**Background**

Our university group studies how small machines could inspect the inside of larger ones. We need a tethered climbing robot at insect scale that moves like a caterpillar: it stretches, takes hold, and gathers itself up again. We'll build it in our own laboratory, about ten a year, for gait trials on test walls and in narrow housings.

**Goals**

- Climb floors, walls and ceilings, and pass from floor to wall through an inner corner.
- Carry 2 g up a wall, and tow 10 g on the level.
- Make a stride of at least 20 mm. The moving end travels at 10 mm/s or more.
- Cover at least 40 mm in any 30 s, in short bursts.
- Stay where it is on a wall when the power is cut.
- Allow a failed motor to be changed without scrapping the body.

**Constraints**

- Stretched: at most 45 mm long and 12 mm wide, and low enough for a slot 8.5 mm high.
- Gathered: at most 18 mm along the surface, as it must stand on short ledges, and 26 mm off it.
- Mass: at most 2 g, without the free tether.
- Surfaces are smooth, clean and dry: glass, painted aluminium and plastics. Most aren't magnetic. Room temperature is 15 to 25 °C.
- Power and control stay on the bench. It has eight amplifier channels, each up to 80 V peak to peak, 1 MHz and 10 mA, with a stop switch that cuts them all. The tether must not hinder the stride.
- Parts and outside work should cost about 1,500 euros a robot. The choice of processes and suppliers is open.

---

**What the wall asks**

I start with weight. At 1.7 g, which I aim for, plus 2 g of payload, the robot weighs 0.036 N. Most of the surfaces aren't magnetic, and a suction pump has no place in 2 g, so the feet must stick. I choose dry adhesive tape on wheels: it peels off behind as a wheel rolls, so letting go needs no extra mechanism.

The stride settles the body. A rigid chassis can't stretch. A slide that gathers to 8 mm between axles and stretches to 33 mm needs five nested stages. Two links and one hinge do it with one joint. Each link ends in a driven pair of wheels. One pair holds, the other rolls, and the body opens or closes.

A motor at the hinge would be the obvious third drive. Its gearbox, bronze block and piezo plates alone weigh 0.18 g, and it brings five more wires. I don't need it. Only at 180° does the wheels' push pass straight through the hinge. There the drives' reaction lifts it: 0.018 N × 16.5 mm = 0.30 mNm for each link, within what a drive gives steadily. So the hinge stays free, with a pair of idle wheels on its shaft.

The links are 16.5 mm between axle and hinge, and fold to 28°. The axles then stand 33.0 or 8.0 mm apart, a stride of 25 mm.

**How sticky, and how strong**

Gathered on a wall, the robot pulls hardest on its upper wheels. With the whole weight taken at the hinge, 19.6 mm off the wall, that is 0.036 × 19.6 / 8.0 = 0.09 N. Tape that peels at 0.06 N per mm of width, on two treads with bands 1.25 mm wide, clings with 0.15 N. That is 1.7 times the need.

More isn't better. In an inner corner the front wheels climb the wall and must pull the rear pair straight off the floor. That takes (0.15 + 0.036) N × 3.6 mm = 0.67 mNm at the axle; the rear pair's tape alone asks 0.54 of it. The front wheels' own peeling adds about 0.15, which makes 0.82, the highest torque of all. Bands 1.5 mm wide would cling with 0.18 N, twice the need, but the corner would then ask 0.96 mNm, and the drive gives 0.85 at its peak. Plain climbing takes 0.13 mNm for the weight and the same 0.15 for peeling.

This also fixes the wheel. The slot would allow a tread radius of 4.2 mm, but the lift would then ask 0.78 mNm, and 0.93 with the peeling. I take 3.6 mm over the tape.

**A drive that lies along the link**

A coil motor lets go when its current stops, so it would need a brake. An ultrasonic motor holds by friction, and the bench's amplifiers suit it. Mine is a 2 mm phosphor bronze cube with a 1.4 mm bore and four PZT plates, driven at about 525 kHz. A travelling wave round the bore turns the rotor through two 45° cones, pressed home by a 50 mN spring. At a friction of 0.25, each cone gives 0.25 × 50 / sin 45° × 0.725 mm = 13 µNm, so both give 26.

Two planetary stages of 4:1 would make that 0.42 mNm even without losses, too little for the corner. Three give 64:1: about 1 mNm at 60% efficiency, and 0.85 at the axle after the bevel gears. I rate it at 0.51 for steady running. The peak passes the corner's 0.82 by only 0.03, but a fourth stage would quarter the speed, to 3 mm/s. I buy the gearbox, 2 mm across and 7 long, with metallic glass gears.

Gearbox, flange and motor together are 11.2 mm long. Across the body there are 6.8 mm between the wheels, so the drive lies along the link and a 1:1 bevel pair turns the corner. At full fold the two motors face each other. With the hinge on the drives' axis their plates would pass 0.14 mm apart; I set it 0.25 lower and get 0.4.

The front link's rails are 2 mm deep and the rear link's 3. If both were 3, they would meet 5.4 mm along the rear link from the hinge at full fold; this way it is 3.1, and small notches in the rear link are enough.

**Heat beside resin**

The price aim rules out moulds for ten bodies a year, and milling each link would take many set-ups. So links, hubs and bevel gears are printed in resin, and only their seats and bores are brought to size. Resin softens from about 50 °C, and the motor makes heat. I allow 0.9 W for 4 s in any 30 s. One such run is 3.6 J into 0.053 J/K, or at most 68 K.

So the bronze cube nowhere touches the brass flange. Its corners float in four silicone pads 0.1 mm thick, which slow the heat and leave the vibrating block nearly free. A polyester shim lies between flange and link. I estimate up to 45 °C at flange and screw in a room at 23 °C, so 47 at 25 °C. That is too near 50 to pass on an estimate: repeated runs must be worked out and measured before release.

**Setting very small teeth**

The bevel gears have 8 teeth of module 0.25, and carry 1 N at peak. Printed stops can't be trusted to place them. One shim under the flange and one steel washer behind the axle gear, each chosen from 0.05 to 0.35 mm, set both distances.

Axles are hard stainless wire lapped to 0.48 mm, in bought ball bearings 0.5 × 1.5 × 0.6. Driven hubs and gears sit on flats and are bonded over the whole bore. The shortest bond, 1.48 mm on the gearbox shaft, bears 1.9 MPa at peak.

The driven tyres are moulded with a flat tread, because on a round O-ring the tape would touch only along its middle. A one-cavity mould is enough for forty a year. The idle wheels carry no tape, so they get bought O-rings.

**Ten wires past a moving joint**

Each motor has four plate wires and a return. Each set is bedded once in soft silicone, 4.6 mm from the hinge, so that the tether can't pull on the solder. From there the wires bow freely across the back for about 14 mm and leave as one twisted bundle. A full fold turns each set by 76°. A strand of 0.02 mm then strains 1.33 × 0.01 / 14 = 0.1%; a solid 0.1 mm wire would strain five times as much. So the wires are litz.

**Putting it together**

Motor and gearbox are joined in the flange on the bench, with a jig holding them in line while the pads cure. The drive goes into its link from below, slides 1.2 mm forward into its seat, and takes its shim and one M1 screw. I try the gears dry, change shims, and then bond the drive's gear to its shaft. Next come the near bearing, the axle's gear, the axle that is bonded into it, the washer and the far bearing, then hubs and tyres. The two halves meet on the hinge shaft, the idle wheels go on its ends, and the tape goes on last. A failed drive leaves by the same way once its bevel gear is unglued and its wires are freed from their silicone and from the bundle.

**Against the brief**

- Stretched: met, at 40.2 of 45 long, 10 of 12 wide and 7.2 of 8.5 mm high.
- Gathered: met, at 15.2 of 18 along the surface and 23.1 of 26 mm off it.
- Stride: met, 25 mm against 20.
- Mass: met by adding up the pieces, 1.7 g of 2; still to be weighed.
- Speed: designed for 12.3 mm/s against 10. Rolling alone asks about 2,090 rpm of the rotor, and the tilting link adds to that; to be tested under load.
- 40 mm in 30 s: 4 s a motor at 2,090 rpm gives 49 mm, provided the holding motor stays off and its wheels roll along as their link tilts. To be tested, also because the heat is only estimated.
- 2 g up a wall: 0.28 mNm against 0.51 steady. The payload's mount isn't in the model yet, and must sit at the hinge. The cling is to be tested on each surface, as is the ceiling.
- Towing 10 g: taken as a pull of 0.1 N, it asks 0.36 + 0.15 = 0.51 mNm. That is right at the steady rating and under the peak. A hook has still to be drawn, at the rear axle's height: from the gathered hinge the line would lift the front wheels with 0.1 × 19.6 / 8.0 = 0.25 N, against a cling of 0.15. To be tested.
- Inner corner: within reach on paper. It asks 0.67 + 0.15 = 0.82 mNm with the payload and 0.75 without, against a peak of 0.85. On a wall the narrow bands cling with 1.7 times the need. In the corner they leave only 0.03 mNm to spare, and the front wheels slip unless the tape's friction is at least (0.15 + 0.036) / 0.15 = 1.24. All three are to be tested. If the drive falls short, its spring must press harder and the teeth be reckoned again.
- Holding without power: friction holds 26 µNm × 64 = 1.7 mNm, against 0.13. To be tested together with the cling.
- Motor change: drawn for, at the cost of breaking one bond and bedding five wires afresh. How to loosen that epoxy without softening the resin has still to be worked out.
- Supply: met in voltage, frequency and number, with four channels a motor. Each plate draws about 10 mA, the most a channel gives, so the current is to be tested.
- Tether: not shown. Its pull is in none of these sums, and the corner leaves room for only 0.03 / 3.6 = 0.008 N. Its weight and stiffness must be worked out, then tested over many strides.
- Price: not costed. Printed bodies, two equal drives, no third motor, and bought O-rings and bearings serve it, but quotes are needed before release.

Some weak spots stay open. There is no clutch, so a wheel forced round by hand turns the motor backward and loads the printed teeth with about 2.8 N. I estimate that this is three quarters of their strength. The slim front rails reach about 0.6 of their strength with 2 N at a wheel, once the hinge is forced past a stop; that is also an estimate. The plates are unguarded and live at 28 V rms; they need an insulating coat, which the model lacks. Whether the group can do without a clutch is still to be asked.

design.py (build123d, millimetres) builds the pieces and their assembly, and ends with product, the parts list, where each made piece names the folder of its shop programs. Its other words: bodies: what moves as one, the first standing still; joins: how the copies of a body hold; joints: a tree, each at 0 in the pose drawn; stops: copies that meet at the end of a range; couples: gears, screws, belts and cables; rolls: how it runs on the floor; springs: their two ends; cables: drawn only; order: each copy with the way it comes from, and how far; show: about six seconds of the product at work; stands: false if it is held, hung or bolted down; mounted: what a wall, door or bench holds; along: threaded on before the wire is fixed; in_place: wound, tied or threaded where it sits; carries: the load of its use; yearly: how many are made in a year; spec: the ratings, loads, sizes and flows of such a product; drives: what moves each axis; tools: tool points with their payload. Part 1 of 2:

FILE: design.py
"""Caterpillar-inspired insect-scale climbing robot: two links, one pivot, six wheels, two geared ultrasonic motors."""

import math

from build123d import *


# Body. In a link's own frame x runs from its axle along its drive, y across, and z away from the surface.
LINK_LENGTH = 16.5
PIVOT_DROP = 0.25  # under the drive's axis, which keeps the two motors 0.4 apart at full fold
WIDTH = 10
FOLD = 49
FOLD_LEAST, FOLD_MOST = 28, 180
SPEED = 12.3  # mm a second

# Links
LINK_WIDTH = 6.4
LINK_DEPTH = 3
FRONT_RAIL_DEPTH = 2
POCKET_WIDTH = 3.8  # between the rails
FORK_WIDTH, GEAR_POCKET_END = 4.2, 2.1  # room for the bevel pair, wherever its shims set it
BLOCK_START, BLOCK_END = 3.2, 6.8
BLOCK_TOP = 3.6
BLOCK_WIDTH = 5.4
BLOCK_EDGE, BLOCK_BLEND = 0.2, 0.45  # round its top, and along its foot
FRONT_HEAD_CHAMFER = 0.5  # where the front link steps up to its rails
LEAD_IN = 0.1  # at the mouths of bores and seats
GEARBOX_BORE = 2.02  # reamed
BEARING_SHOULDER_D = 1.25  # clears the inner ring and the boss that stops on it

# A drive is changed from below: with its screw and shim out and its bevel gear unglued, it slides back out of its seat and drops
SEAT_END = 3.2
SEAT_SLOT = 0.7  # passes the output shaft
CHANNEL_WIDTH = 2.3  # passes the gearbox
DRIVE_SLIDE = 1.2
MOTOR_POCKET_END, POCKET_CORNER = 11.4, 0.4
TAIL_SLOT_END, TAIL_SLOT_WIDTH = 13.2, 1.7

# A motor's five wires are held once, so that the tether doesn't pull on the plates: in soft silicone, 4.6 from the pivot,
# in a cleat on the front link and in a groove in the rear one. The cleat's jaws are round, and the groove runs out in an arc.
CLEAT_X, CLEAT_R = 11.9, 0.45
CLEAT_Y, CLEAT_WIDTH, CLEAT_SLOT = -1.6, 1.4, 0.4
CLEAT_JAW_R = 1
GROOVE_R, GROOVE_DEPTH = 2, 0.35

# Lap joint at the pivot: the front link's tongue lies between the rear link's cheeks
TONGUE_WIDTH = 4.4
LAP_GAP = 0.2
LAP_LENGTH = 2.4
SHOULDER_LENGTH = 1  # the rails reach their full width only beyond the free tyres' thickest part
KNUCKLE_R = 1
KNUCKLE_ROOM = 1.3  # from the pivot to the rear link's wedge; the wires leave over this gap, which never closes
LAP_CORNER = 0.5

# When the joint is straight, a toe on each cheek lands on a ledge beside the tongue, 2.4 aside from the wires
TOE_LENGTH, LEDGE_TIP = 2.2, 1.7  # from the pivot
STOP_HEIGHT = 0.65  # above the pivot
LEDGE_WIDTH = 5.8  # over both ledges; with the tongue against either cheek, they stay 0.3 clear of the free wheels
LEDGE_GAP = 0.3  # between a ledge's tip and the end of its notch, all the way in: room for the pivot's play and for both printed faces

# Axles, pivot shaft and their ball bearings 0.5 x 1.5 x 0.6
SHAFT_BORE = 0.5  # of the bearings, and as broached in hubs and gears
SHAFT_D = 0.48  # 0.5 wire, lapped to within 0.005 of this: a slip fit with room for the glue
SHAFT_FLAT = 0.12  # depth of the flats that drive hubs and bevel gears
SHAFT_CHAMFER = 0.05
# A hub or gear has its flat over the whole bore, 0.01 from the shaft's, and is bonded over that length: at peak torque the epoxy bears 2 MPa at most.
FLUTE_D, FLUTE_DEPTH, FLUTE_ANGLE = 0.16, 0.05, 135  # two flutes keep epoxy in the bore while the shaft goes through
BOSS_D = 1  # on hubs, gears and cheeks; it stops on a bearing's inner ring and clears the outer one
PIVOT_HOLE = 0.55  # the shaft runs dry in the tongue and in both cheeks
BEARING_D, BEARING_WIDTH = 1.5, 0.6
LINK_SEAT_D, HUB_SEAT_D = 1.52, 1.55  # with room for retaining compound
BEARING_INNER_D, BEARING_OUTER_BORE = 0.85, 1.15
BALLS, BALL_D, BALL_PLAY = 6, 0.3, 0.01

# Wheels
TYRE_D, TYRE_CORD = 7, 1.42  # a free wheel's tyre is an O-ring 3.5 x 1.5 as it sits, stretched 12%
TYRE_SEATING = 0.04  # it flattens so far in its groove
TREAD_WIDTH, TREAD_EDGE = 1.6, 0.05  # a driven tyre has the same bead, and a flat tread that backs the whole tape
HUB_D = 4.6
HUB_WIDTH = 1.6
HUB_EDGE = 0.05
GLUE_WELL_D = 0.9  # round the axle's end
FREE_HUB_HOLE = 1.1

# The tape's grade pulls off at 0.06 N a mm of width and has a friction of 1.35 or more: a rolling pair clings with 0.15 N. Wider bands would ask too much of the drives in an inner corner.
TAPE_THICK, TAPE_WIDTH = 0.1, 1.25
TAPE_SEAM = 1  # degrees between its butted ends; the two seams of a pair lie half a turn apart

# Bevel gears, 1:1 at a right angle
# They are printed in a tough resin, of 70 MPa in bending. The roots bear 10 MPa at rated torque, 16 at peak, and 53 when a hand forces a wheel round.
BEVEL_MODULE, BEVEL_TEETH = 0.25, 8  # the pitch circle of 2 lies at the middle of the face
BEVEL_CONE = 45
BEVEL_PRESSURE_ANGLE = 25
BEVEL_ADDENDUM, BEVEL_DEDENDUM = 0.95, 1.2  # in modules; the contact ratio is 1.25
BEVEL_FACE = 0.7
BEVEL_BACKLASH = 0.1  # at the middle of the face
BEVEL_FRONT, BEVEL_BACK = 0.55, 1.8  # from the cone's apex to the nose, and to the root of the boss
SHROUD_GAP, SHROUD_THICK, SHROUD_DROP = 0.1, 0.25, 0.05  # a rim behind the heel and the nose before the toe tie the teeth together, up to just under the pitch cone
THRUST_PLAY = 0.02  # the drive gear's boss bears on the gearbox's face, before the carriers inside can touch

# The mesh is set with two shims, one under the flange and one behind the axle gear, each chosen from 0.05 to 0.35 in steps of 0.025.
# They take up 0.1 of error in the printed stops, and 0.015 of growth on every flank with it
SHIM = 0.2
SHIM_WIDTH, SHIM_FOOT, SHIM_CORNER = 3.4, 1, 0.3  # the drive's shim lies in a recess of the block
SHIM_SLOT = 2.1  # straddles the gearbox

# Bought planetary gearbox, 3 x 4:1
GEARBOX_D, GEARBOX_LENGTH = 2, 7
GEARBOX_SHAFT = 1.65
GEARBOX_SLEEVE = 1
GEARBOX_COVER, GEARBOX_COVER_HOLE, GEARBOX_MOUTH_D = 0.3, 1, 1.6
GEARBOX_PLAY, SLEEVE_PLAY = 0.03, 0.01
GEAR_MODULE, SUN_TEETH, PLANET_TEETH, RING_TEETH = 0.04, 12, 12, 36
PLANETS = 4
PLANET_PIN_D = 0.2
SHORT_PLANET, LONG_PLANET = 0.5, 1
CARRIER_D, CARRIER_THICK = 1.3, 0.3

# Flange and its screw
FLANGE_THICK = 0.5
FLANGE_WIDTH, FLANGE_CORNER = 2.8, 0.3
FLANGE_EAR_R = 0.9
FLANGE_SOCKET = 0.6  # depth of the gearbox's seat; it leaves 0.15 between the motor's pinion and the first carrier
FLANGE_BORE = 1.8  # clears the rotor's collar
FLANGE_FLOOR, FLANGE_HEIGHT = 0.9, 2.7  # the floor under the stator and the tops of the four posts round it
FLANGE_MOUTH_D = 3.2  # lead-in of the posts' square pockets
FLANGE_SLOT = 1.8  # between the posts, for the piezo plates
# The stator nowhere touches the flange: its corners, which swing half as far as its bore, float in four pads of soft silicone, and its front face is a pad's thickness off the floor.
# The pads leave it about 95% of its free swing, hold back its heat, and let the pinion centre itself among the planets
PAD_THICK, PAD_LENGTH = 0.1, 1.5
PAD_LAP = 0.15  # on each side of a corner; it stops 0.05 short of the plates
SCREW_HEIGHT = 2.6  # the head passes 0.2 over the top plate
SCREW_D, SCREW_PITCH, SCREW_LENGTH = 1, 0.25, 3  # M1 x 3
SCREW_HEAD_D, SCREW_HEAD_HEIGHT, SCREW_SLOT = 1.6, 0.5, 0.25
SCREW_CLEARANCE = 1.1
SCREW_PILOT = 0.85

# Ultrasonic motor
STATOR, STATOR_BORE = 2, 1.4
STATOR_SEAT = 0.05  # a lapped 45 degree seat at each end of the bore; a cone runs in each, and both drive and centre the rotor
PIEZO_WIDTH, PIEZO_THICK = 1.6, 0.6
UNIT_LENGTH = 11.2  # gearbox, flange and motor together
RUNNING_PLAY, GLUE_PLAY = 0.03, 0.02
NOSE_D, NOSE_LENGTH = 0.3, 1.9
NOSE_FLAT, NOSE_FLAT_LENGTH = 0.05, 1  # drives the pinion
COLLAR_D, COLLAR_THICK = 1.6, 0.15  # its back is a 45 degree cone
DRUM_LENGTH = 1.4
CONTACT_D, CONTACT_TIP_D, CONTACT_BORE, CONTACT_THICK = 1.6, 1, 0.6, 0.5  # a 45 degree cone
TAIL_FLAT = 0.1  # keys the contact piece to the rotor, and lets it slide
SPRING_D, SPRING_WIRE, SPRING_FREE, SPRING_FITTED, SPRING_COILS = 0.8, 0.065, 1.1, 0.6, 4.5  # 0.1 N/mm, 50 mN
END_RING_D, END_RING_BORE, END_RING_THICK = 1.25, 0.5, 0.35

# Tether
WIRE_D = 0.1  # litz wire, 12 enamelled strands of 0.02
SOLDER_D, SOLDER_HEIGHT = 0.4, 0.2  # the bead at each wire's end
SOLDER_INSET, SOLDER_ASIDE = 0.4, 0.6  # from a plate's end and from its middle line, which keeps the top one out of the screw's way
# From the cleat on, the wires lie free in a bow across the link's back, behind the pivot's wheels: x, y and z
SERVICE_LOOP = [(13.1, -1.4, 1.7), (13.7, -0.6, 1.8), (13.9, 0.5, 1.8), (14.5, 1.5, 1.9), (15.5, 1.8, 1.9), (16.5, 1.3, 1.9), (17.3, 0.7, 1.9)]
BUNDLE_D = 0.6
TETHER_LINE = [(26.8, 11.7), (29.6, 11.5), (33.2, 12.6), (37.1, 14.2), (40, 14), (44.1, 12), (49.3, 9.2), (53.6, 7.1), (57.9, 5.2)]  # x and z, from the first twist on

# Worked out
HALF_DEPTH = LINK_DEPTH / 2
FRONT_RAIL_UNDERSIDE = HALF_DEPTH - FRONT_RAIL_DEPTH
LINK_SPAN = math.hypot(LINK_LENGTH, PIVOT_DROP)
DROP_ANGLE = math.degrees(math.atan2(PIVOT_DROP, LINK_LENGTH))
WHEEL_Y = (WIDTH - HUB_WIDTH) / 2
WHEEL_GAP = (WIDTH - LINK_WIDTH) / 2 - HUB_WIDTH
BEARING_Y = LINK_WIDTH / 2 - BEARING_WIDTH
BEAD_R = (TYRE_D - TYRE_CORD) / 2
TREAD_R = TYRE_D / 2 + TAPE_THICK
BEVEL_CONE_LENGTH = BEVEL_MODULE * BEVEL_TEETH / 2 / math.sin(math.radians(BEVEL_CONE))
BEVEL_TOE, BEVEL_HEEL = (1 + end * BEVEL_FACE / 2 / BEVEL_CONE_LENGTH for end in (-1, 1))
AXLE_GEAR_END = BEARING_Y - SHIM
AXLE_FLATS = [(-WIDTH / 2, -LINK_WIDTH / 2 + LEAD_IN), (BEVEL_FRONT, WIDTH / 2)]
BALL_PITCH_R = (SHAFT_BORE + BEARING_D) / 4
STAGE_RATIO = 1 + RING_TEETH / SUN_TEETH
SUN_R, PLANET_R, RING_R = (GEAR_MODULE * teeth / 2 for teeth in (SUN_TEETH, PLANET_TEETH, RING_TEETH))
ORBIT_R = SUN_R + PLANET_R
EAR_ANGLE = math.acos(FLANGE_EAR_R / math.hypot(FLANGE_WIDTH / 2, SCREW_HEIGHT - FLANGE_WIDTH / 2)) - math.atan2(SCREW_HEIGHT - FLANGE_WIDTH / 2, FLANGE_WIDTH / 2)
EAR_TANGENT = (FLANGE_EAR_R * math.cos(EAR_ANGLE), SCREW_HEIGHT + FLANGE_EAR_R * math.sin(EAR_ANGLE))
FLANGE_NEST = STATOR + 2 * PAD_THICK
SHIM_TOP = SCREW_HEIGHT + FLANGE_EAR_R
SEAT_R = STATOR_BORE / 2 + STATOR_SEAT
CONTACT_ENTERS = SEAT_R - CONTACT_TIP_D / 2

# Places along a link's x, from the output shaft's tip to the rotor's tail
TIP_X = BLOCK_END + FLANGE_SOCKET - GEARBOX_LENGTH
HOUSING_X = TIP_X + GEARBOX_SHAFT
THRUST_X = HOUSING_X - THRUST_PLAY
OUTPUT_CARRIER_X = HOUSING_X + GEARBOX_SLEEVE + GEARBOX_PLAY
STAGE_3_X = OUTPUT_CARRIER_X + CARRIER_THICK + GEARBOX_PLAY
STAGE_2_X = STAGE_3_X + LONG_PLANET + CARRIER_THICK + 2 * GEARBOX_PLAY
STAGE_1_X = STAGE_2_X + SHORT_PLANET + CARRIER_THICK + 2 * GEARBOX_PLAY
COVER_X = STAGE_1_X + SHORT_PLANET + GEARBOX_PLAY
SHIM_X = BLOCK_END - SHIM
STATOR_X = BLOCK_END + FLANGE_FLOOR + PAD_THICK
PINION_X = STATOR_X - COLLAR_THICK - NOSE_LENGTH
CONTACT_X = STATOR_X + STATOR - CONTACT_ENTERS
SPRING_X = CONTACT_X + CONTACT_THICK
END_RING_X = SPRING_X + SPRING_FITTED
TAIL_X = TIP_X + UNIT_LENGTH

# The rotor's steps as (diameter, from, to), its cone as (radius, place), and its flats as (height, from, to), measured from the stator's front face
ROTOR_CONE = [(r, SEAT_R - r) for r in (COLLAR_D / 2, (STATOR_BORE - RUNNING_PLAY) / 2)]
ROTOR_STEPS = [
    (NOSE_D - GLUE_PLAY, PINION_X - STATOR_X, -COLLAR_THICK),
    (COLLAR_D, -COLLAR_THICK, ROTOR_CONE[0][1]),
    (STATOR_BORE - RUNNING_PLAY, ROTOR_CONE[1][1], DRUM_LENGTH),
    (CONTACT_BORE - RUNNING_PLAY, DRUM_LENGTH, END_RING_X - STATOR_X),
    (END_RING_BORE - GLUE_PLAY, END_RING_X - STATOR_X, TAIL_X - STATOR_X),
]
ROTOR_FLATS = [
    ((NOSE_D - GLUE_PLAY) / 2 - NOSE_FLAT, PINION_X - STATOR_X, PINION_X - STATOR_X + NOSE_FLAT_LENGTH),
    ((CONTACT_BORE - RUNNING_PLAY) / 2 - TAIL_FLAT, DRUM_LENGTH + LEAD_IN, TAIL_X - STATOR_X),
]

# A motor's solder beads in its link's frame, each as (place, outward): one on each plate, and the return on the block's rear face
PLATE_FACE, STATOR_END, BLOCK_CORNER = STATOR / 2 + PIEZO_THICK, STATOR_X + STATOR, (STATOR - SOLDER_D) / 2
SOLDER_SPOTS = [
    ((STATOR_END - SOLDER_INSET, PLATE_FACE, SOLDER_ASIDE), (0, 1, 0)),
    ((STATOR_X + SOLDER_INSET, -SOLDER_ASIDE, PLATE_FACE), (0, 0, 1)),
    ((STATOR_END - SOLDER_INSET, -PLATE_FACE, SOLDER_ASIDE), (0, -1, 0)),
    ((STATOR_X + SOLDER_INSET, -SOLDER_ASIDE, -PLATE_FACE), (0, 0, -1)),
    ((STATOR_END, -BLOCK_CORNER, BLOCK_CORNER), (1, 0, 0)),
]

SIDES = (-1, 1)
UP = (Align.CENTER, Align.CENTER, Align.MIN)
DOWN = (Align.CENTER, Align.CENTER, Align.MAX)


def polar(r, degrees):
    return r * math.cos(math.radians(degrees)), r * math.sin(math.radians(degrees))


def both_sides(y, x=0, z=0):
    """A link's two side faces, at the axle or at x and z."""
    return [Plane((x, side * y, z), x_dir=(1, 0, 0), z_dir=(0, side, 0)) for side in SIDES]


def flatted_round(d, flat=SHAFT_FLAT):
    """Section of a shaft or of its hole; the flat looks along +x."""
    with BuildSketch() as section:
        Circle(d / 2)
        with Locations((d / 2 - flat, 0)):
            Rectangle(d, d, align=(Align.MIN, Align.CENTER), mode=Mode.SUBTRACT)
    return section.sketch


def shaft_hole(length):
    """Room for a shaft, from z = 0 up: the broached bore with its flat, a lead-in at each end, and the flutes for the epoxy."""
    with BuildPart() as hole:
        extrude(flatted_round(SHAFT_BORE), amount=length)
        for mouth in (Plane.XY, Plane((0, 0, length), x_dir=(1, 0, 0), z_dir=(0, 0, -1))):
            loft([mouth * flatted_round(SHAFT_BORE + 2 * SHAFT_CHAMFER), mouth.offset(SHAFT_CHAMFER) * flatted_round(SHAFT_BORE)])
        with Locations(*[polar(SHAFT_BORE / 2 + FLUTE_DEPTH - FLUTE_D / 2, side * FLUTE_ANGLE) for side in SIDES]):
            Cylinder(FLUTE_D / 2, length, align=UP)
    return hole.part


def link_head():
    """What both links share: the fork for the axle, the gearbox's seat and the raised block for the screw."""
    with BuildPart() as head:
        with BuildSketch(Plane.XZ):
            Circle(HALF_DEPTH)
            Rectangle(BLOCK_END, LINK_DEPTH, align=(Align.MIN, Align.CENTER))
        extrude(amount=LINK_WIDTH / 2, both=True)
        with BuildSketch(Plane.YZ.offset(BLOCK_START)) as block:
            Rectangle(LINK_WIDTH, LINK_DEPTH)
            Rectangle(BLOCK_WIDTH, BLOCK_TOP, align=(Align.CENTER, Align.MIN))
            fillet(block.vertices().group_by(Axis.Y)[1].sort_by(Axis.X)[1:-1], BLOCK_BLEND)
        extrude(amount=BLOCK_END - BLOCK_START)
        fillet(head.edges().group_by(Axis.Z)[-1], BLOCK_EDGE)
        with Locations((GEAR_POCKET_END, 0, 0)):
            Box(LINK_LENGTH, FORK_WIDTH, LINK_DEPTH, align=(Align.MAX, Align.CENTER, Align.CENTER), mode=Mode.SUBTRACT)
        # The gearbox's seat holds it next to the bevel gear; behind the seat a channel opens downward
        with BuildSketch(Plane.YZ.offset(SEAT_END)):
            Circle(CHANNEL_WIDTH / 2)
            Rectangle(CHANNEL_WIDTH, LINK_DEPTH, align=(Align.CENTER, Align.MAX))
        extrude(amount=BLOCK_END - SEAT_END, mode=Mode.SUBTRACT)
        with Locations(Plane.YZ.offset(SEAT_END)):
            CounterSinkHole(GEARBOX_BORE / 2, GEARBOX_BORE / 2 + LEAD_IN, SEAT_END - GEAR_POCKET_END, 90)
            Box(SEAT_SLOT, LINK_DEPTH, SEAT_END - GEAR_POCKET_END, align=(Align.CENTER, Align.MAX, Align.MAX), mode=Mode.SUBTRACT)
        # A recess in the block's rear face takes the drive's shim
        with Locations((SHIM_X, 0, 0)):
            Box(SHIM, POCKET_WIDTH, 2 * BLOCK_TOP, align=(Align.MIN, Align.CENTER, Align.CENTER), mode=Mode.SUBTRACT)
        with Locations(Plane.YZ.offset(SHIM_X) * Pos(0, SCREW_HEIGHT)):
            CounterSinkHole(SCREW_PILOT / 2, SCREW_PILOT / 2 + LEAD_IN, BLOCK_END - BLOCK_START, 90)
        # Seats for two ball bearings 0.5 x 1.5 x 0.6
        with Locations(*both_sides(LINK_WIDTH / 2)):
            CounterBoreHole(BEARING_SHOULDER_D / 2, LINK_SEAT_D / 2, BEARING_WIDTH, (LINK_WIDTH - FORK_WIDTH) / 2)
            CounterSinkHole(LINK_SEAT_D / 2, LINK_SEAT_D / 2 + LEAD_IN, BEARING_WIDTH, 90)
        # The axle gear's boss slides in along a slot in one cheek, which cradles it until the axle is in
        Box(LINK_DEPTH, BEARING_Y, BEARING_SHOULDER_D, align=(Align.MAX, Align.MIN, Align.CENTER), mode=Mode.SUBTRACT)
    return head.part


def motor_room():
    """The opening between a link's rails, in plan: a pocket for the motor and a slot for the rotor's tail."""
    with BuildSketch() as room:
        Rectangle(MOTOR_POCKET_END, POCKET_WIDTH, align=(Align.MIN, Align.CENTER))
        fillet(room.vertices().group_by(Axis.X)[-1], POCKET_CORNER)
        with Locations((TAIL_SLOT_END / 2, 0)):
            SlotOverall(TAIL_SLOT_END, TAIL_SLOT_WIDTH)
    return room.sketch


def cleat():
    with BuildPart() as fork:
        with Locations((CLEAT_X, CLEAT_Y, HALF_DEPTH)):
            Cylinder(CLEAT_R, CLEAT_WIDTH, rotation=(90, 0, 0))
        with BuildSketch(Plane.XY.offset(HALF_DEPTH)):
            with Locations(*[(CLEAT_X, CLEAT_Y + side * (CLEAT_SLOT / 2 + CLEAT_JAW_R)) for side in SIDES]):
                Circle(CLEAT_JAW_R)
        extrude(amount=LINK_DEPTH, mode=Mode.INTERSECT)
    return fork.part


def make_front_link():
    with BuildPart() as link:
        # Two slim rails meet in a tongue with a knuckle
        with BuildSketch(Plane.XZ) as side:
            with Locations((BLOCK_END, FRONT_RAIL_UNDERSIDE)):
                Rectangle(LINK_LENGTH - BLOCK_END, FRONT_RAIL_DEPTH, align=Align.MIN)
            fillet(side.vertices().group_by(Axis.X)[-1].sort_by(Axis.Y)[-1], LAP_CORNER)
            with Locations((LINK_LENGTH, -PIVOT_DROP)):
                Circle(KNUCKLE_R)
        extrude(amount=LINK_WIDTH / 2, both=True)
        # The tongue is narrower than the rails, and has a ledge on each side for the rear link's toes
        root, end = LINK_LENGTH - LAP_LENGTH, LINK_LENGTH + KNUCKLE_ROOM
        with BuildSketch():
            Polygon((BLOCK_END, 0), (end, 0), (end, TONGUE_WIDTH / 2), (root, TONGUE_WIDTH / 2), (root - SHOULDER_LENGTH, LINK_WIDTH / 2), (BLOCK_END, LINK_WIDTH / 2), align=None)
            mirror(about=Plane.XZ)
            add(motor_room(), mode=Mode.SUBTRACT)
        extrude(amount=LINK_DEPTH, both=True, mode=Mode.INTERSECT)
        with BuildSketch(Plane.XY.offset(FRONT_RAIL_UNDERSIDE)):
            with Locations((root - SHOULDER_LENGTH, 0)):
                Rectangle(LAP_LENGTH + SHOULDER_LENGTH - LEDGE_TIP, LEDGE_WIDTH, align=(Align.MIN, Align.CENTER))
            add(motor_room(), mode=Mode.SUBTRACT)
        extrude(amount=STOP_HEIGHT - PIVOT_DROP - FRONT_RAIL_UNDERSIDE)
        with Locations(*both_sides(TONGUE_WIDTH / 2, LINK_LENGTH, -PIVOT_DROP)):
            CounterSinkHole(PIVOT_HOLE / 2, PIVOT_HOLE / 2 + LEAD_IN, TONGUE_WIDTH / 2, 90)
        add([link_head(), cleat()])
        chamfer(link.edges().filter_by(Axis.Y).group_by(Axis.Z)[0].group_by(Axis.X)[-1], FRONT_HEAD_CHAMFER)
    return link.part


def make_rear_link():
    straight = Pos(LINK_LENGTH, -PIVOT_DROP) * Rot(Z=-2 * DROP_ANGLE)
    folded = straight * Rot(Z=FOLD_LEAST) * Pos(0, -FRONT_RAIL_UNDERSIDE - PIVOT_DROP)
    with BuildPart() as link:
        # The rails end in round cheeks, each with a toe that stops the joint when it is straight
        with BuildSketch(Plane.XZ) as side:
            with Locations((LINK_LENGTH, 0)):
                Rectangle(TOE_LENGTH, HALF_DEPTH, align=Align.MIN)
            fillet(side.vertices().group_by(Axis.X)[-1].sort_by(Axis.Y)[-1], LAP_CORNER)
            with Locations(straight * Pos(0, STOP_HEIGHT)):
                Rectangle(LINK_LENGTH, LINK_DEPTH, align=(Align.CENTER, Align.MAX), mode=Mode.SUBTRACT)
            with Locations((BLOCK_END, 0)):
                Rectangle(LINK_LENGTH - BLOCK_END, LINK_DEPTH, align=(Align.MIN, Align.CENTER))
            with Locations((LINK_LENGTH, 0)):
                Circle(HALF_DEPTH)
        extrude(amount=LINK_WIDTH / 2, both=True)
        extrude(motor_room(), amount=LINK_DEPTH, both=True, mode=Mode.SUBTRACT)
        # Room for the front link. The wedge that stays ties the rails, and stops the tongue when folded
        with BuildSketch(Plane.XZ):
            with Locations((LINK_LENGTH - KNUCKLE_ROOM, 0)):
                Rectangle(LINK_LENGTH, 2 * LINK_DEPTH, align=(Align.MIN, Align.CENTER))
            with Locations(folded):
                Rectangle(LINK_LENGTH, LINK_DEPTH, align=Align.MAX)
        extrude(amount=TONGUE_WIDTH / 2 + LAP_GAP, both=True, mode=Mode.SUBTRACT)
        # Notches in the cheeks take the front link's ledges at full fold; each ends in an arc about the pivot, round which the ledge swings in
        with BuildSketch(Plane.XZ):
            with Locations(folded):
                Rectangle(LINK_LENGTH, LINK_DEPTH, align=Align.MAX)
            with Locations((LINK_LENGTH, -PIVOT_DROP)):
                Circle(LEDGE_TIP - LEDGE_GAP, mode=Mode.SUBTRACT)
        extrude(amount=LINK_WIDTH / 2, both=True, mode=Mode.SUBTRACT)
        with Locations((CLEAT_X, CLEAT_Y, HALF_DEPTH - GROOVE_DEPTH + GROOVE_R)):
            Cylinder(GROOVE_R, CLEAT_SLOT, rotation=(90, 0, 0), mode=Mode.SUBTRACT)
        # The free wheels' bearings stop on a boss on each cheek
        with Locations(*both_sides(LINK_WIDTH / 2 + WHEEL_GAP, LINK_LENGTH, -PIVOT_DROP)):
            Cylinder(BOSS_D / 2, WHEEL_GAP, align=DOWN)
            CounterSinkHole(PIVOT_HOLE / 2, PIVOT_HOLE / 2 + SHAFT_CHAMFER, LINK_WIDTH / 2, 90)
        add(link_head())
    return link.part


def hub_blank():
    """A disc with a round groove for a stretched O-ring 3.5 x 1.5, or for a driven tyre's bead; its outer face looks along +z."""
    with BuildPart() as blank:
        Cylinder(HUB_D / 2, HUB_WIDTH)
        chamfer(blank.edges().filter_by(GeomType.CIRCLE), HUB_EDGE)
        Torus(BEAD_R + TYRE_SEATING, TYRE_CORD / 2, mode=Mode.SUBTRACT)
    return blank.part


def make_driven_hub():
    with BuildPart() as hub:
        add(hub_blank())
        with Locations((0, 0, -HUB_WIDTH / 2 - WHEEL_GAP)):
            Cylinder(BOSS_D / 2, WHEEL_GAP, align=UP)
            add(shaft_hole(HUB_WIDTH + WHEEL_GAP), mode=Mode.SUBTRACT)
        with Locations((0, 0, HUB_WIDTH / 2)):
            Cone(0, GLUE_WELL_D / 2, GLUE_WELL_D / 4, align=DOWN, mode=Mode.SUBTRACT)
    return hub.part


def make_free_hub():
    with BuildPart() as hub:
        add(hub_blank())
        # Seat for a ball bearing 0.5 x 1.5 x 0.6
        with Locations(Plane.YX.offset(HUB_WIDTH / 2)):
            CounterBoreHole(FREE_HUB_HOLE / 2, HUB_SEAT_D / 2, BEARING_WIDTH)
            CounterSinkHole(HUB_SEAT_D / 2, HUB_SEAT_D / 2 + LEAD_IN, BEARING_WIDTH, 90)
    return hub.part


def make_tyre():
    with BuildPart() as tyre:
        Torus(BEAD_R, TYRE_CORD / 2)
    return tyre.part


def make_driven_tyre():
    bead, tread = TYRE_CORD / 2, TREAD_WIDTH / 2
    with BuildPart() as tyre:
        with BuildSketch(Plane.XZ) as section:
            with BuildLine():
                ThreePointArc((BEAD_R, bead), (BEAD_R - bead, 0), (BEAD_R, -bead))
                Polyline((BEAD_R, -bead), (TYRE_D / 2, -tread), (TYRE_D / 2, tread), (BEAD_R, bead))
            make_face()
            fillet(section.vertices().group_by(Axis.X)[-1], TREAD_EDGE)
        revolve(axis=Axis.Z)
    return tyre.part


def make_adhesive_band():
    with BuildPart() as band:
        with BuildSketch(Plane.XZ):
            with Locations((TREAD_R, 0)):
                Rectangle(TAPE_THICK, TAPE_WIDTH, align=(Align.MAX, Align.CENTER))
        revolve(axis=Axis.Z, revolution_arc=360 - TAPE_SEAM)
    return band.part


def make_pivot_shaft():
    with BuildPart() as shaft:
        Cylinder(SHAFT_D / 2, WIDTH)
        chamfer(shaft.edges().filter_by(GeomType.CIRCLE), SHAFT_CHAMFER)
    return shaft.part


def make_axle():
    """The long flat runs through the gear and one hub, and its end stops on the gear's nose; the short one runs through the other hub."""
    with BuildPart() as axle:
        add(make_pivot_shaft())
        for start, end in AXLE_FLATS:
            with Locations((SHAFT_D / 2 - SHAFT_FLAT, 0, start)):
                Box(SHAFT_D, SHAFT_D, end - start, align=(Align.MIN, Align.CENTER, Align.MIN), mode=Mode.SUBTRACT)
    return axle.part


def bevel_gap(size):
    """A tooth gap on the back cone, with the pitch point at the origin and the tips along +x; size 1 is the middle of the face."""
    pitch_r = BEVEL_MODULE * BEVEL_TEETH / 2 / math.cos(math.radians(BEVEL_CONE))
    base_r = pitch_r * math.cos(math.radians(BEVEL_PRESSURE_ANGLE))
    root_r, past_tip_r = pitch_r - BEVEL_DEDENDUM * BEVEL_MODULE, pitch_r + (BEVEL_ADDENDUM + 0.4) * BEVEL_MODULE

    def involute(r):
        pressure = math.acos(min(base_r / r, 1))
        return math.tan(pressure) - pressure

    def flank(r, side):
        angle = (math.pi * BEVEL_MODULE + BEVEL_BACKLASH) / 4 / pitch_r + involute(r) - involute(pitch_r)
        return size * (r * math.cos(angle) - pitch_r), size * side * r * math.sin(angle)

    with BuildSketch() as gap:
        with BuildLine():
            for side in (1, -1):
                Spline(*[flank(base_r + (past_tip_r - base_r) * (k / 4) ** 2, side) for k in range(5)])
            ThreePointArc(flank(base_r, 1), (size * (root_r - pitch_r), 0), flank(base_r, -1))
            Line(flank(past_tip_r, 1), flank(past_tip_r, -1))
        make_face()
    return gap.sketch


def bevel_gear(boss_end):
    """The cone's apex is the origin, and a gap looks along +x."""
    along, outward = Vector(polar(1, 90 - BEVEL_CONE)), Vector(polar(1, -BEVEL_CONE))
    pitch = along * BEVEL_CONE_LENGTH
    tip = pitch + outward * BEVEL_ADDENDUM * BEVEL_MODULE
    # The tips run parallel to the mate's roots, so the toe has as much room as the heel
    toe_tip = tip * BEVEL_TOE - outward * (BEVEL_HEEL - BEVEL_TOE) * (BEVEL_DEDENDUM - BEVEL_ADDENDUM) * BEVEL_MODULE
    toe, heel = (pitch * size - outward * SHROUD_DROP for size in (BEVEL_TOE, BEVEL_HEEL))
    nose, rim = toe - along * ((toe.Y - BEVEL_FRONT) / along.Y), heel + along * (SHROUD_GAP + SHROUD_THICK)
    with BuildPart() as gear:
        with BuildSketch(Plane.XZ):
            Polygon((0, BEVEL_FRONT), nose, toe, toe_tip, tip * BEVEL_HEEL, heel, rim, (rim.X, BEVEL_BACK), (BOSS_D / 2, BEVEL_BACK), (BOSS_D / 2, boss_end), (0, boss_end), align=None)
        revolve(axis=Axis.Z)
        back_cone = Plane(origin=(0, 0, 0), x_dir=(outward.X, 0, outward.Y), z_dir=(along.X, 0, along.Y))
        run_out = SHROUD_GAP / BEVEL_CONE_LENGTH
        gap = loft([back_cone.offset(BEVEL_CONE_LENGTH * size) * bevel_gap(size) for size in (BEVEL_TOE - run_out, BEVEL_HEEL + run_out)], mode=Mode.PRIVATE)
        with PolarLocations(0, BEVEL_TEETH):
            add(gap, mode=Mode.SUBTRACT)
        with Locations((0, 0, BEVEL_FRONT)):
            add(shaft_hole(boss_end - BEVEL_FRONT), mode=Mode.SUBTRACT)
    return gear.part


def make_bevel_gear():
    """On the gearbox's shaft: it stops on the end of the flat, and its boss takes the thrust to the gearbox's face."""
    return bevel_gear(THRUST_X)


def make_axle_gear():
    """Its boss stops on a shim, which lies on the inner ring of the bearing beside it."""
    return bevel_gear(AXLE_GEAR_END)


def make_axle_shim():
    return ring(BOSS_D, SHAFT_BORE, SHIM)


def make_drive_shim():
    """It drops over the gearbox between block and flange, and the screw catches it; it can be changed with the gears glued."""
    with BuildPart() as shim:
        with BuildSketch():
            with Locations((0, -SHIM_FOOT)):
                RectangleRounded(SHIM_WIDTH, SHIM_FOOT + SHIM_TOP, SHIM_CORNER, align=(Align.CENTER, Align.MIN))
            Circle(SHIM_SLOT / 2, mode=Mode.SUBTRACT)
            Rectangle(SHIM_SLOT, LINK_DEPTH, align=(Align.CENTER, Align.MAX), mode=Mode.SUBTRACT)
        extrude(amount=SHIM)
        with Locations((0, SCREW_HEIGHT)):
            Hole(SCREW_CLEARANCE / 2)
    return shim.part


def make_flange():
    """It lies on the link with z = 0; the ear for the screw points along +y."""
    with BuildPart() as flange:
        with BuildSketch():
            with Locations((0, SCREW_HEIGHT)):
                Circle(FLANGE_EAR_R)
            corner, (x, y) = FLANGE_WIDTH / 2, EAR_TANGENT
            Polygon((corner, 0), (corner, corner), (x, y), (-x, y), (-corner, corner), (-corner, 0), align=None)
        extrude(amount=FLANGE_THICK)
        with BuildSketch():
            RectangleRounded(FLANGE_WIDTH, FLANGE_WIDTH, FLANGE_CORNER)
        extrude(amount=FLANGE_HEIGHT)
        with BuildSketch(Plane.XY.offset(FLANGE_FLOOR)):
            Rectangle(FLANGE_WIDTH, FLANGE_SLOT)
            Rectangle(FLANGE_SLOT, FLANGE_WIDTH)
            Rectangle(FLANGE_NEST, FLANGE_NEST)
        extrude(amount=FLANGE_HEIGHT, mode=Mode.SUBTRACT)
        with Locations((0, 0, FLANGE_HEIGHT)):
            CounterSinkHole(FLANGE_BORE / 2, FLANGE_MOUTH_D / 2, FLANGE_HEIGHT, 90)
        with Locations(Plane.YX):
            CounterBoreHole(FLANGE_BORE / 2, GEARBOX_BORE / 2, FLANGE_SOCKET)
            CounterSinkHole(GEARBOX_BORE / 2, GEARBOX_BORE / 2 + LEAD_IN, FLANGE_SOCKET, 120)
        with Locations((0, SCREW_HEIGHT)):
            Hole(SCREW_CLEARANCE / 2)
    return flange.part


def make_screw():
    with BuildPart() as screw:
        Cylinder(SCREW_HEAD_D / 2, SCREW_HEAD_HEIGHT, align=UP)
        fillet(screw.edges().group_by(Axis.Z)[-1], SCREW_HEAD_HEIGHT / 3)
        with Locations((0, 0, SCREW_HEAD_HEIGHT)):
            Box(SCREW_HEAD_D, SCREW_SLOT, SCREW_HEAD_HEIGHT, mode=Mode.SUBTRACT)
        Cylinder(SCREW_D / 2, SCREW_LENGTH, align=DOWN)
        chamfer(screw.edges().group_by(Axis.Z)[0], SCREW_PITCH * 0.6)
    return screw.part


def make_stator():
    with BuildPart() as stator:
        Box(STATOR, STATOR, STATOR, align=UP)
        Hole(STATOR_BORE / 2)
        chamfer(stator.edges().filter_by(GeomType.CIRCLE), STATOR_SEAT)
    return stator.part


def make_stator_pad():
    """Silicone adhesive as it cures between a corner of the stator and the pocket of a post."""
    with BuildPart() as pad:
        with BuildSketch():
            with Locations((FLANGE_NEST / 2, FLANGE_NEST / 2)):
                Rectangle(PAD_THICK + PAD_LAP, PAD_THICK + PAD_LAP, align=Align.MAX)
            Rectangle(STATOR, STATOR, mode=Mode.SUBTRACT)
        extrude(amount=PAD_LENGTH)
    return pad.part


def make_solder_bead():
    with BuildPart() as bead:
        with BuildSketch(Plane.XZ):
            Ellipse(SOLDER_D / 2, SOLDER_HEIGHT)
            Rectangle(SOLDER_D, SOLDER_D, align=Align.MIN, mode=Mode.INTERSECT)
        revolve(axis=Axis.Z)
    return bead.part


def make_piezo_plate():
    with BuildPart() as plate:
        Box(PIEZO_THICK, PIEZO_WIDTH, STATOR, align=(Align.MIN, Align.CENTER, Align.MIN))
    return plate.part


def make_rotor():
    with BuildPart() as rotor:
        with BuildSketch(Plane.XZ):
            outside = [(d / 2, z) for d, start, end in ROTOR_STEPS for z in (start, end)]
            Polygon((0, outside[0][1]), *outside, (0, outside[-1][1]), align=None)
        revolve(axis=Axis.Z)
        ends = rotor.edges().filter_by(GeomType.CIRCLE).group_by(Axis.Z)
        chamfer(ends[0] + ends[-1], SHAFT_CHAMFER)
        for height, start, end in ROTOR_FLATS:
            with Locations((height, 0, start)):
                Box(CONTACT_BORE, CONTACT_BORE, end - start, align=(Align.MIN, Align.CENTER, Align.MIN), mode=Mode.SUBTRACT)
    return rotor.part


def make_contact_piece():
    """Behind its round mouth the bore has a flat, which passes the cone's torque to the rotor's tail"""
    with BuildPart() as contact:
        Cylinder(CONTACT_D / 2, CONTACT_THICK, align=UP)
        chamfer(contact.edges().group_by(Axis.Z)[0], (CONTACT_D - CONTACT_TIP_D) / 2)
        extrude(flatted_round(CONTACT_BORE, TAIL_FLAT), amount=CONTACT_THICK, mode=Mode.SUBTRACT)
        mouth = CONTACT_BORE / 2 + SHAFT_CHAMFER
        Cone(mouth, 0, mouth * math.tan(math.radians(30)), align=UP, mode=Mode.SUBTRACT)
    return contact.part


def ring(outside, bore, length):
    with BuildPart() as piece:
        Cylinder(outside / 2, length, align=UP)
        Hole(bore / 2)
    return piece.part


def make_spring():
    return ring(SPRING_D, SPRING_D - 2 * SPRING_WIRE, SPRING_FITTED)


def make_end_ring():
    return ring(END_RING_D, END_RING_BORE, END_RING_THICK)


def make_bearing_inner_ring():
    with BuildPart() as inner:
        add(ring(BEARING_INNER_D, SHAFT_BORE, BEARING_WIDTH))
        with Locations((0, 0, BEARING_WIDTH / 2)):
            Torus(BALL_PITCH_R, BALL_D / 2 + BALL_PLAY, mode=Mode.SUBTRACT)
    return inner.part


def make_bearing_outer_ring():
    with BuildPart() as outer:
        add(ring(BEARING_D, BEARING_OUTER_BORE, BEARING_WIDTH))
        with Locations((0, 0, BEARING_WIDTH / 2)), PolarLocations(BALL_PITCH_R, BALLS, 180 / BALLS):
            Sphere(BALL_D / 2)
    return outer.part


def make_gearbox_housing():
    """Sleeve bearing and ring gear, from the front face at z = 0."""
    with BuildPart() as housing:
        add(ring(GEARBOX_D, SHAFT_D + SLEEVE_PLAY, GEARBOX_LENGTH - GEARBOX_SHAFT))
        chamfer(housing.edges().group_by(Axis.Z)[0].sort_by(SortBy.RADIUS)[-1], LEAD_IN)
        with Locations((0, 0, GEARBOX_LENGTH - GEARBOX_SHAFT)):
            CounterBoreHole(RING_R, GEARBOX_MOUTH_D / 2, TIP_X + GEARBOX_LENGTH - COVER_X, GEARBOX_LENGTH - GEARBOX_SHAFT - GEARBOX_SLEEVE)
    return housing.part


def make_gearbox_cover():
    return ring(GEARBOX_MOUTH_D, GEARBOX_COVER_HOLE, GEARBOX_COVER)


def carrier(planet_length):
    """A plate with four pins; the planets begin at z = 0."""
    with BuildPart() as plate:
        with Locations((0, 0, -GEARBOX_PLAY)):
            Cylinder(CARRIER_D / 2, CARRIER_THICK, align=DOWN)
            with PolarLocations(ORBIT_R, PLANETS):
                Cylinder(PLANET_PIN_D / 2, planet_length + GEARBOX_PLAY, align=UP)
    return plate.part


def make_output_carrier():
    with BuildPart() as output:
        add(carrier(LONG_PLANET))
        with Locations((0, 0, TIP_X - STAGE_3_X)):
            Cylinder(SHAFT_D / 2, OUTPUT_CARRIER_X - TIP_X, align=UP)
            chamfer(output.edges().group_by(Axis.Z)[0], SHAFT_CHAMFER)
            with Locations((SHAFT_D / 2 - SHAFT_FLAT, 0, 0)):
                Box(SHAFT_D, SHAFT_D, THRUST_X - TIP_X, align=(Align.MIN, Align.CENTER, Align.MIN), mode=Mode.SUBTRACT)
    return output.part


def make_sun_carrier(sun_length):
    with BuildPart() as sun_carrier:
        add(carrier(SHORT_PLANET))
        with Locations((0, 0, -GEARBOX_PLAY - CARRIER_THICK)):
            Cylinder(SUN_R, sun_length + GEARBOX_PLAY, align=DOWN)
    return sun_carrier.part


def make_planet(length):
    return ring(2 * PLANET_R - GEARBOX_PLAY, PLANET_PIN_D + GEARBOX_PLAY, length)


def make_motor_pinion():
    """The first sun; it goes onto the nose's flat, up to the rotor's collar."""
    with BuildPart() as pinion:
        Cylinder(SUN_R, NOSE_LENGTH, align=UP)
        extrude(flatted_round(NOSE_D, NOSE_FLAT), amount=NOSE_LENGTH, mode=Mode.SUBTRACT)
        with Locations((0, 0, NOSE_FLAT_LENGTH)):
            Cylinder(NOSE_D / 2, NOSE_LENGTH, align=UP, mode=Mode.SUBTRACT)
    return pinion.part


def wheelbase(fold):
    return 2 * LINK_SPAN * math.sin(math.radians(fold / 2))


FRONT = Pos(TREAD_R, 0, TREAD_R + wheelbase(FOLD)) * Rot(Y=FOLD / 2 - DROP_ANGLE)
REAR = Pos(TREAD_R, 0, TREAD_R) * Rot(X=180) * Rot(Y=FOLD / 2 - DROP_ANGLE)
HALVES = (FRONT, REAR)
HALF_TOOTH = 180 / BEVEL_TEETH
PLANET_ANGLES = [k * 360 / PLANETS for k in range(PLANETS)]


def on_drive(half, x, turn=0):
    """A place on a link's drive axis: z runs toward the pivot, y to the screw."""
    return half * Plane.YZ.offset(x).location * Rot(Z=turn)


def on_axle(half, side, y):
    """A place on a link's axle: z runs outward on that side."""
    return half * Pos(0, side * y, 0) * Rot(X=-90 * side)


def on_pivot(side, y):
    return on_axle(FRONT * Pos(LINK_LENGTH, 0, -PIVOT_DROP), side, y)


def planet_places(half, x, turn=0):
    return [on_drive(half, x, turn + angle) * Pos(ORBIT_R, 0, 0) for angle in PLANET_ANGLES]

if __name__ == "__main__":
    hub, free_hub, tyre, driven_tyre, band = make_driven_hub(), make_free_hub(), make_tyre(), make_driven_tyre(), make_adhesive_band()
    axle, bevel, axle_gear = make_axle(), make_bevel_gear(), make_axle_gear()
    inner_ring, outer_ring, flange, screw = make_bearing_inner_ring(), make_bearing_outer_ring(), make_flange(), make_screw()
    stator, piezo, rotor, contact, spring, end_ring = make_stator(), make_piezo_plate(), make_rotor(), make_contact_piece(), make_spring(), make_end_ring()
    axle_shim, drive_shim, pad, bead = make_axle_shim(), make_drive_shim(), make_stator_pad(), make_solder_bead()
    housing, cover, output, pinion = make_gearbox_housing(), make_gearbox_cover(), make_output_carrier(), make_motor_pinion()
    long_sun, short_sun = make_sun_carrier(LONG_PLANET), make_sun_carrier(SHORT_PLANET)
    long_planet, short_planet = make_planet(LONG_PLANET), make_planet(SHORT_PLANET)
    driven_wheels = [on_axle(half, side, WHEEL_Y) for half in HALVES for side in SIDES]
    free_wheels = [on_pivot(side, WHEEL_Y) for side in SIDES]
    bearings = [on_axle(half, side, BEARING_Y) for half in HALVES for side in SIDES]
    bearings += [wheel * Pos(0, 0, -HUB_WIDTH / 2) for wheel in free_wheels]
    assembly = Compound(children=[
        FRONT * make_front_link(),  # Front link-1
        REAR * make_rear_link(),  # Rear link-1
        on_pivot(1, 0) * make_pivot_shaft(),  # Pivot shaft-1
        *[on_axle(half, 1, 0) * axle for half in HALVES],  # Axle
        *[place * hub for place in driven_wheels],  # Driven hub
        *[place * free_hub for place in free_wheels],  # Free hub
        *[place * driven_tyre for place in driven_wheels],  # Driven tyre
        *[place * tyre for place in free_wheels],  # Tyre
        *[place * Rot(Z=180 * k) * band for k, place in enumerate(driven_wheels)],  # Adhesive band
        *[place * inner_ring for place in bearings],  # Bearing inner ring
        *[place * outer_ring for place in bearings],  # Bearing outer ring
        *[on_drive(half, 0, HALF_TOOTH) * bevel for half in HALVES],  # Bevel gear
        *[on_axle(half, 1, 0) * axle_gear for half in HALVES],  # Axle gear
        *[on_axle(half, 1, AXLE_GEAR_END) * axle_shim for half in HALVES],  # Axle shim
        *[on_drive(half, SHIM_X) * drive_shim for half in HALVES],  # Drive shim
        *[on_drive(half, BLOCK_END) * flange for half in HALVES],  # Flange
        *[on_drive(half, BLOCK_END + FLANGE_THICK) * Pos(0, SCREW_HEIGHT, 0) * screw for half in HALVES],  # Screw
        *[on_drive(half, STATOR_X) * stator for half in HALVES],  # Stator
        *[on_drive(half, STATOR_X, 90 * k) * pad for half in HALVES for k in range(4)],  # Stator pad
        *[on_drive(half, STATOR_X, 90 * k) * Pos(STATOR / 2, 0, 0) * piezo for half in HALVES for k in range(4)],  # Piezo plate
        *[half * Plane(spot, z_dir=outward).location * bead for half in HALVES for spot, outward in SOLDER_SPOTS],  # Solder bead
        *[on_drive(half, STATOR_X) * rotor for half in HALVES],  # Rotor
        *[on_drive(half, CONTACT_X) * contact for half in HALVES],  # Contact piece
        *[on_drive(half, SPRING_X) * spring for half in HALVES],  # Spring
        *[on_drive(half, END_RING_X) * end_ring for half in HALVES],  # End ring
        *[on_drive(half, HOUSING_X) * housing for half in HALVES],  # Gearbox housing
        *[on_drive(half, COVER_X) * cover for half in HALVES],  # Gearbox cover
        *[on_drive(half, STAGE_3_X, HALF_TOOTH) * output for half in HALVES],  # Output carrier
        *[on_drive(half, STAGE_2_X) * long_sun for half in HALVES],  # Long sun carrier
        *[on_drive(half, STAGE_1_X) * short_sun for half in HALVES],  # Short sun carrier
        *[place * long_planet for half in HALVES for place in planet_places(half, STAGE_3_X, HALF_TOOTH)],  # Long planet
        *[place * short_planet for half in HALVES for x in (STAGE_2_X, STAGE_1_X) for place in planet_places(half, x)],  # Short planet
        *[on_drive(half, PINION_X) * pinion for half in HALVES],  # Motor pinion
    ])


def point(place, x=0, y=0, z=0):
    return [round(v, 4) for v in (place * Pos(x, y, z)).position]


def way(place, x=0, y=0, z=0):
    return [round(v, 5) for v in (place * Pos(x, y, z)).position - place.position]


def copies(piece, h, count):
    """The names of a piece's copies in the front (0) or rear (1) half."""
    return [f"{piece}-{h * count + k + 1}" for k in range(count)]


def hinge(name, on, moves, at, axis, **more):
    return {"name": name, "type": "hinge", "on": on, "moves": moves, "at": at, "axis": axis, **more}


def put(copy, source, travel):
    return {"put": copy if isinstance(copy, list) else [copy], "from": source, "travel": travel}


PIVOT = point(on_pivot(1, 0))
bodies = {"rear wheels": []}
joints = [
    hinge("rear axle", "rear wheels", "rear link", point(REAR), [0, 1, 0]),
    # The pivot has no motor: the two axles open and close it as they roll apart or together, and hold it when they stand
    hinge("pivot", "rear link", "front link", PIVOT, [0, 1, 0], range=[FOLD_LEAST - FOLD, FOLD_MOST - FOLD], holds_by="load"),
    hinge("front axle", "front link", "front wheels", point(FRONT), [0, -1, 0]),
]
joins, couples, drives, springs, groups = [], [], [], [], []

for h, (name, half) in enumerate(zip(("front", "rear"), HALVES)):
    n = h + 1
    link, link_copy = f"{name} link", f"{name.capitalize()} link-1"
    hubs, tyres, bands = copies("Driven hub", h, 2), copies("Driven tyre", h, 2), copies("Adhesive band", h, 2)
    inners, outers, piezos = copies("Bearing inner ring", h, 2), copies("Bearing outer ring", h, 2), copies("Piezo plate", h, 4)
    drive_bevel, axle_bevel = f"Bevel gear-{n}", f"Axle gear-{n}"
    pads, beads = copies("Stator pad", h, 4), copies("Solder bead", h, len(SOLDER_SPOTS))
    short_planets = copies("Short planet", h, 2 * PLANETS)
    along, back = way(half, x=1), way(half, x=-1)

    bodies[link] = [link_copy, f"Flange-{n}", f"Drive shim-{n}", f"Screw-{n}", f"Stator-{n}", f"Gearbox housing-{n}", f"Gearbox cover-{n}", *pads, *piezos, *beads, *outers]
    bodies[f"{name} wheels"] = [f"Axle-{n}", axle_bevel, f"Axle shim-{n}", *inners, *hubs, *tyres, *bands]
    bodies[f"{name} output"] = [f"Output carrier-{n}", drive_bevel]
    bodies[f"{name} carrier 2"] = [f"Long sun carrier-{n}"]
    bodies[f"{name} carrier 1"] = [f"Short sun carrier-{n}"]
    # The contact piece slides on the flat of the rotor's tail, so the spring only presses and carries no torque
    bodies[f"{name} rotor"] = [f"Rotor-{n}", f"Contact piece-{n}", f"Spring-{n}", f"End ring-{n}", f"Motor pinion-{n}"]
    for body, x in (("output", HOUSING_X), ("carrier 2", STAGE_2_X), ("carrier 1", STAGE_1_X), ("rotor", STATOR_X)):
        joints.append(hinge(f"{name} {body}", link, f"{name} {body}", point(half, x), along))

    # Conductive epoxy under the plates, silicone at the stator's corners, retaining compound in the bearings, cyanoacrylate on the tyres, and a slow epoxy elsewhere
    joins += [[copy, f"Stator-{n}", "glue"] for copy in piezos]
    joins += [[copy, f"{piece}-{n}", "glue"] for copy in pads for piece in ("Stator", "Flange")] + [[f"Gearbox housing-{n}", f"Flange-{n}", "glue"]]
    joins += [[copy, terminal, "solder"] for copy, terminal in zip(beads, (*piezos, f"Stator-{n}"))]
    joins += [[f"{piece}-{n}", f"Rotor-{n}", "glue"] for piece in ("End ring", "Motor pinion")] + [[drive_bevel, f"Output carrier-{n}", "glue"]]
    joins += [[copy, f"Axle-{n}", "glue"] for copy in (axle_bevel, *hubs, *inners)] + [[copy, link_copy, "glue"] for copy in outers]
    # The bands hold by the tape's sticky back, over their whole width
    joins += [[a, b, "glue"] for a, b in zip(tyres, hubs)] + [[a, b, "glue"] for a, b in zip(bands, tyres)]

    # From the axle back to the motor: the bevel pair, then the three planetary stages
    couples.append({"follows": f"{name} output", "drive": f"{name} axle", "ratio": 1 if half is FRONT else -1, "between": [drive_bevel, axle_bevel]})
    stages = [
        (3, "output", "carrier 2", f"Long sun carrier-{n}", copies("Long planet", h, PLANETS), planet_places(half, STAGE_3_X, HALF_TOOTH)),
        (2, "carrier 2", "carrier 1", f"Short sun carrier-{n}", short_planets[:PLANETS], planet_places(half, STAGE_2_X)),
        (1, "carrier 1", "rotor", f"Motor pinion-{n}", short_planets[PLANETS:], planet_places(half, STAGE_1_X)),
    ]
    gears = []
    for stage, carrier_name, sun_name, sun_copy, planet_copies, places in stages:
        carrier_body = f"{name} {carrier_name}"
        carrier_copy = bodies[carrier_body][0]
        gears += [carrier_copy, *planet_copies]
        couples.append({"follows": f"{name} {sun_name}", "drive": carrier_body, "ratio": STAGE_RATIO, "between": [sun_copy, carrier_copy], "unit": True})
        for letter, planet_copy, place in zip("abcd", planet_copies, places):
            planet = f"{name} planet {stage}{letter}"
            bodies[planet] = [planet_copy]
            joints.append(hinge(planet, carrier_body, planet, point(place), along))
            couples.append({"follows": planet, "drive": carrier_body, "ratio": -RING_TEETH / PLANET_TEETH, "between": [planet_copy, carrier_copy], "unit": True})

    # Under 51 mN, at a friction of 0.25, the two cones give 26 uN m; through 64:1 at 60% that is 1 mN m at most, and 0.6 steadily. The bevel pair passes on 85%.
    # Climbing with 2 g asks 0.13 mN m, and peeling the tape, about 1 behind the axle, 0.15 more. Lifting a pair off the floor in an inner corner asks 0.67 with the payload.
    # There is no brake: switched off, the sprung rotor holds by friction. A wheel that is forced round turns it back at 2.8 mN m, which teeth and bonds bear.
    drives.append({"joint": f"{name} axle", "by": [f"Stator-{n}", f"Rotor-{n}"], "rated": 0.00051, "peak": 0.00085, "speed": round(math.degrees(SPEED / TREAD_R))})
    springs.append({"copy": f"Spring-{n}", "from": [f"{name} rotor", point(half, SPRING_X)], "to": [f"{name} rotor", point(half, END_RING_X)]})

    groups += [
        # The five wires are soldered to the motor on the bench, before it goes into its flange
        {"group": f"{name} motor", "steps": [
            {"put": [f"Stator-{n}"]},
            *[put(copy, way(on_drive(half, 0, 90 * k), x=1), 2) for k, copy in enumerate(piezos)],
            *[put(copy, way(half, *outward), 1) for copy, (_, outward) in zip(beads, SOLDER_SPOTS)],
            put(f"Rotor-{n}", back, 5),
            *[put(f"{piece}-{n}", along, 3) for piece in ("Contact piece", "Spring", "End ring")],
            put(f"Motor pinion-{n}", back, 3),
        ]},
        # The gearbox comes assembled from its maker, with its pinion loose
        {"group": f"{name} gearbox", "steps": [{"put": [f"Gearbox housing-{n}"]}, *[put(copy, along, 8) for copy in (*gears, f"Gearbox cover-{n}")]]},
        # The rotor is turned to find the mesh. A jig then holds its tail in line with the gearbox, and the stator on two feelers, until the pads have cured
        {"group": f"{name} drive", "steps": [{"put": [f"Flange-{n}"]}, put(f"@{name} gearbox", back, 3), put(f"@{name} motor", along, 4), {"put": pads, "in_place": "poured"}]},
        {"group": f"{name} half", "steps": [
            {"put": [link_copy]},
            {"put": [f"@{name} drive"], "path": [way(half, x=DRIVE_SLIDE), way(half, z=-2 * BLOCK_TOP)]},
            put(f"Drive shim-{n}", way(half, z=1), 6),
            put(f"Screw-{n}", along, 6),
            # The gears are first tried dry, and the shims changed until the heels lie flush and the teeth have 0.07 to 0.12 of backlash all round.
            # Then each bore is filled with epoxy before its shaft goes in. The shaft pushes the spare out ahead, away from sleeve and balls, where it is wiped off
            put(drive_bevel, back, 5),
            put([inners[0], outers[0]], way(half, y=-1), 2),
            {"put": [axle_bevel], "path": [way(half, x=-SHIM, y=SHIM), way(half, x=-4)]},
            put(f"Axle-{n}", way(half, y=-1), WIDTH),
            # Shim and far bearing go over the axle once its end is clean, and the gear cures pressed against them
            put(f"Axle shim-{n}", way(half, y=1), 4),
            put([inners[1], outers[1]], way(half, y=1), 4),
            *[put(copy, way(half, y=side), 3) for pair in (hubs, tyres) for copy, side in zip(pair, SIDES)],
        ]},
    ]

# No glue goes into the lap joint: the pivot shaft is caught by the inner rings on its ends, which bear on the rear link's bosses. The O-rings hold by their stretch.
bodies["rear link"].append("Pivot shaft-1")
pivot_bearings, free_wheel_steps = [], []
for k, (name, side) in enumerate(zip(("near free wheel", "far free wheel"), SIDES)):
    hub_copy, tyre_copy, inner, outer = f"Free hub-{k + 1}", f"Tyre-{k + 1}", f"Bearing inner ring-{k + 5}", f"Bearing outer ring-{k + 5}"
    bodies["rear link"].append(inner)
    bodies[name] = [hub_copy, tyre_copy, outer]
    joins += [[inner, "Pivot shaft-1", "glue"], [outer, hub_copy, "glue"], [tyre_copy, hub_copy, "press"]]
    joints.append(hinge(name, "rear link", name, point(on_pivot(side, WHEEL_Y)), [0, -1, 0]))
    pivot_bearings.append(put([inner, outer], [0, side, 0], 3))
    free_wheel_steps += [put(copy, [0, side, 0], 3) for copy in (hub_copy, tyre_copy)]


def copper(d, route):
    spots = [p for _, p in route]
    headings = [(b - a).normalized() for a, b in zip(spots[:1] + spots, spots[1:] + spots[-1:])]
    return {"d": d, "finish": "copper", "through": [[body, [round(v, 3) for v in p], [round(v, 3) for v in heading]] for (body, p), heading in zip(route, headings)]}
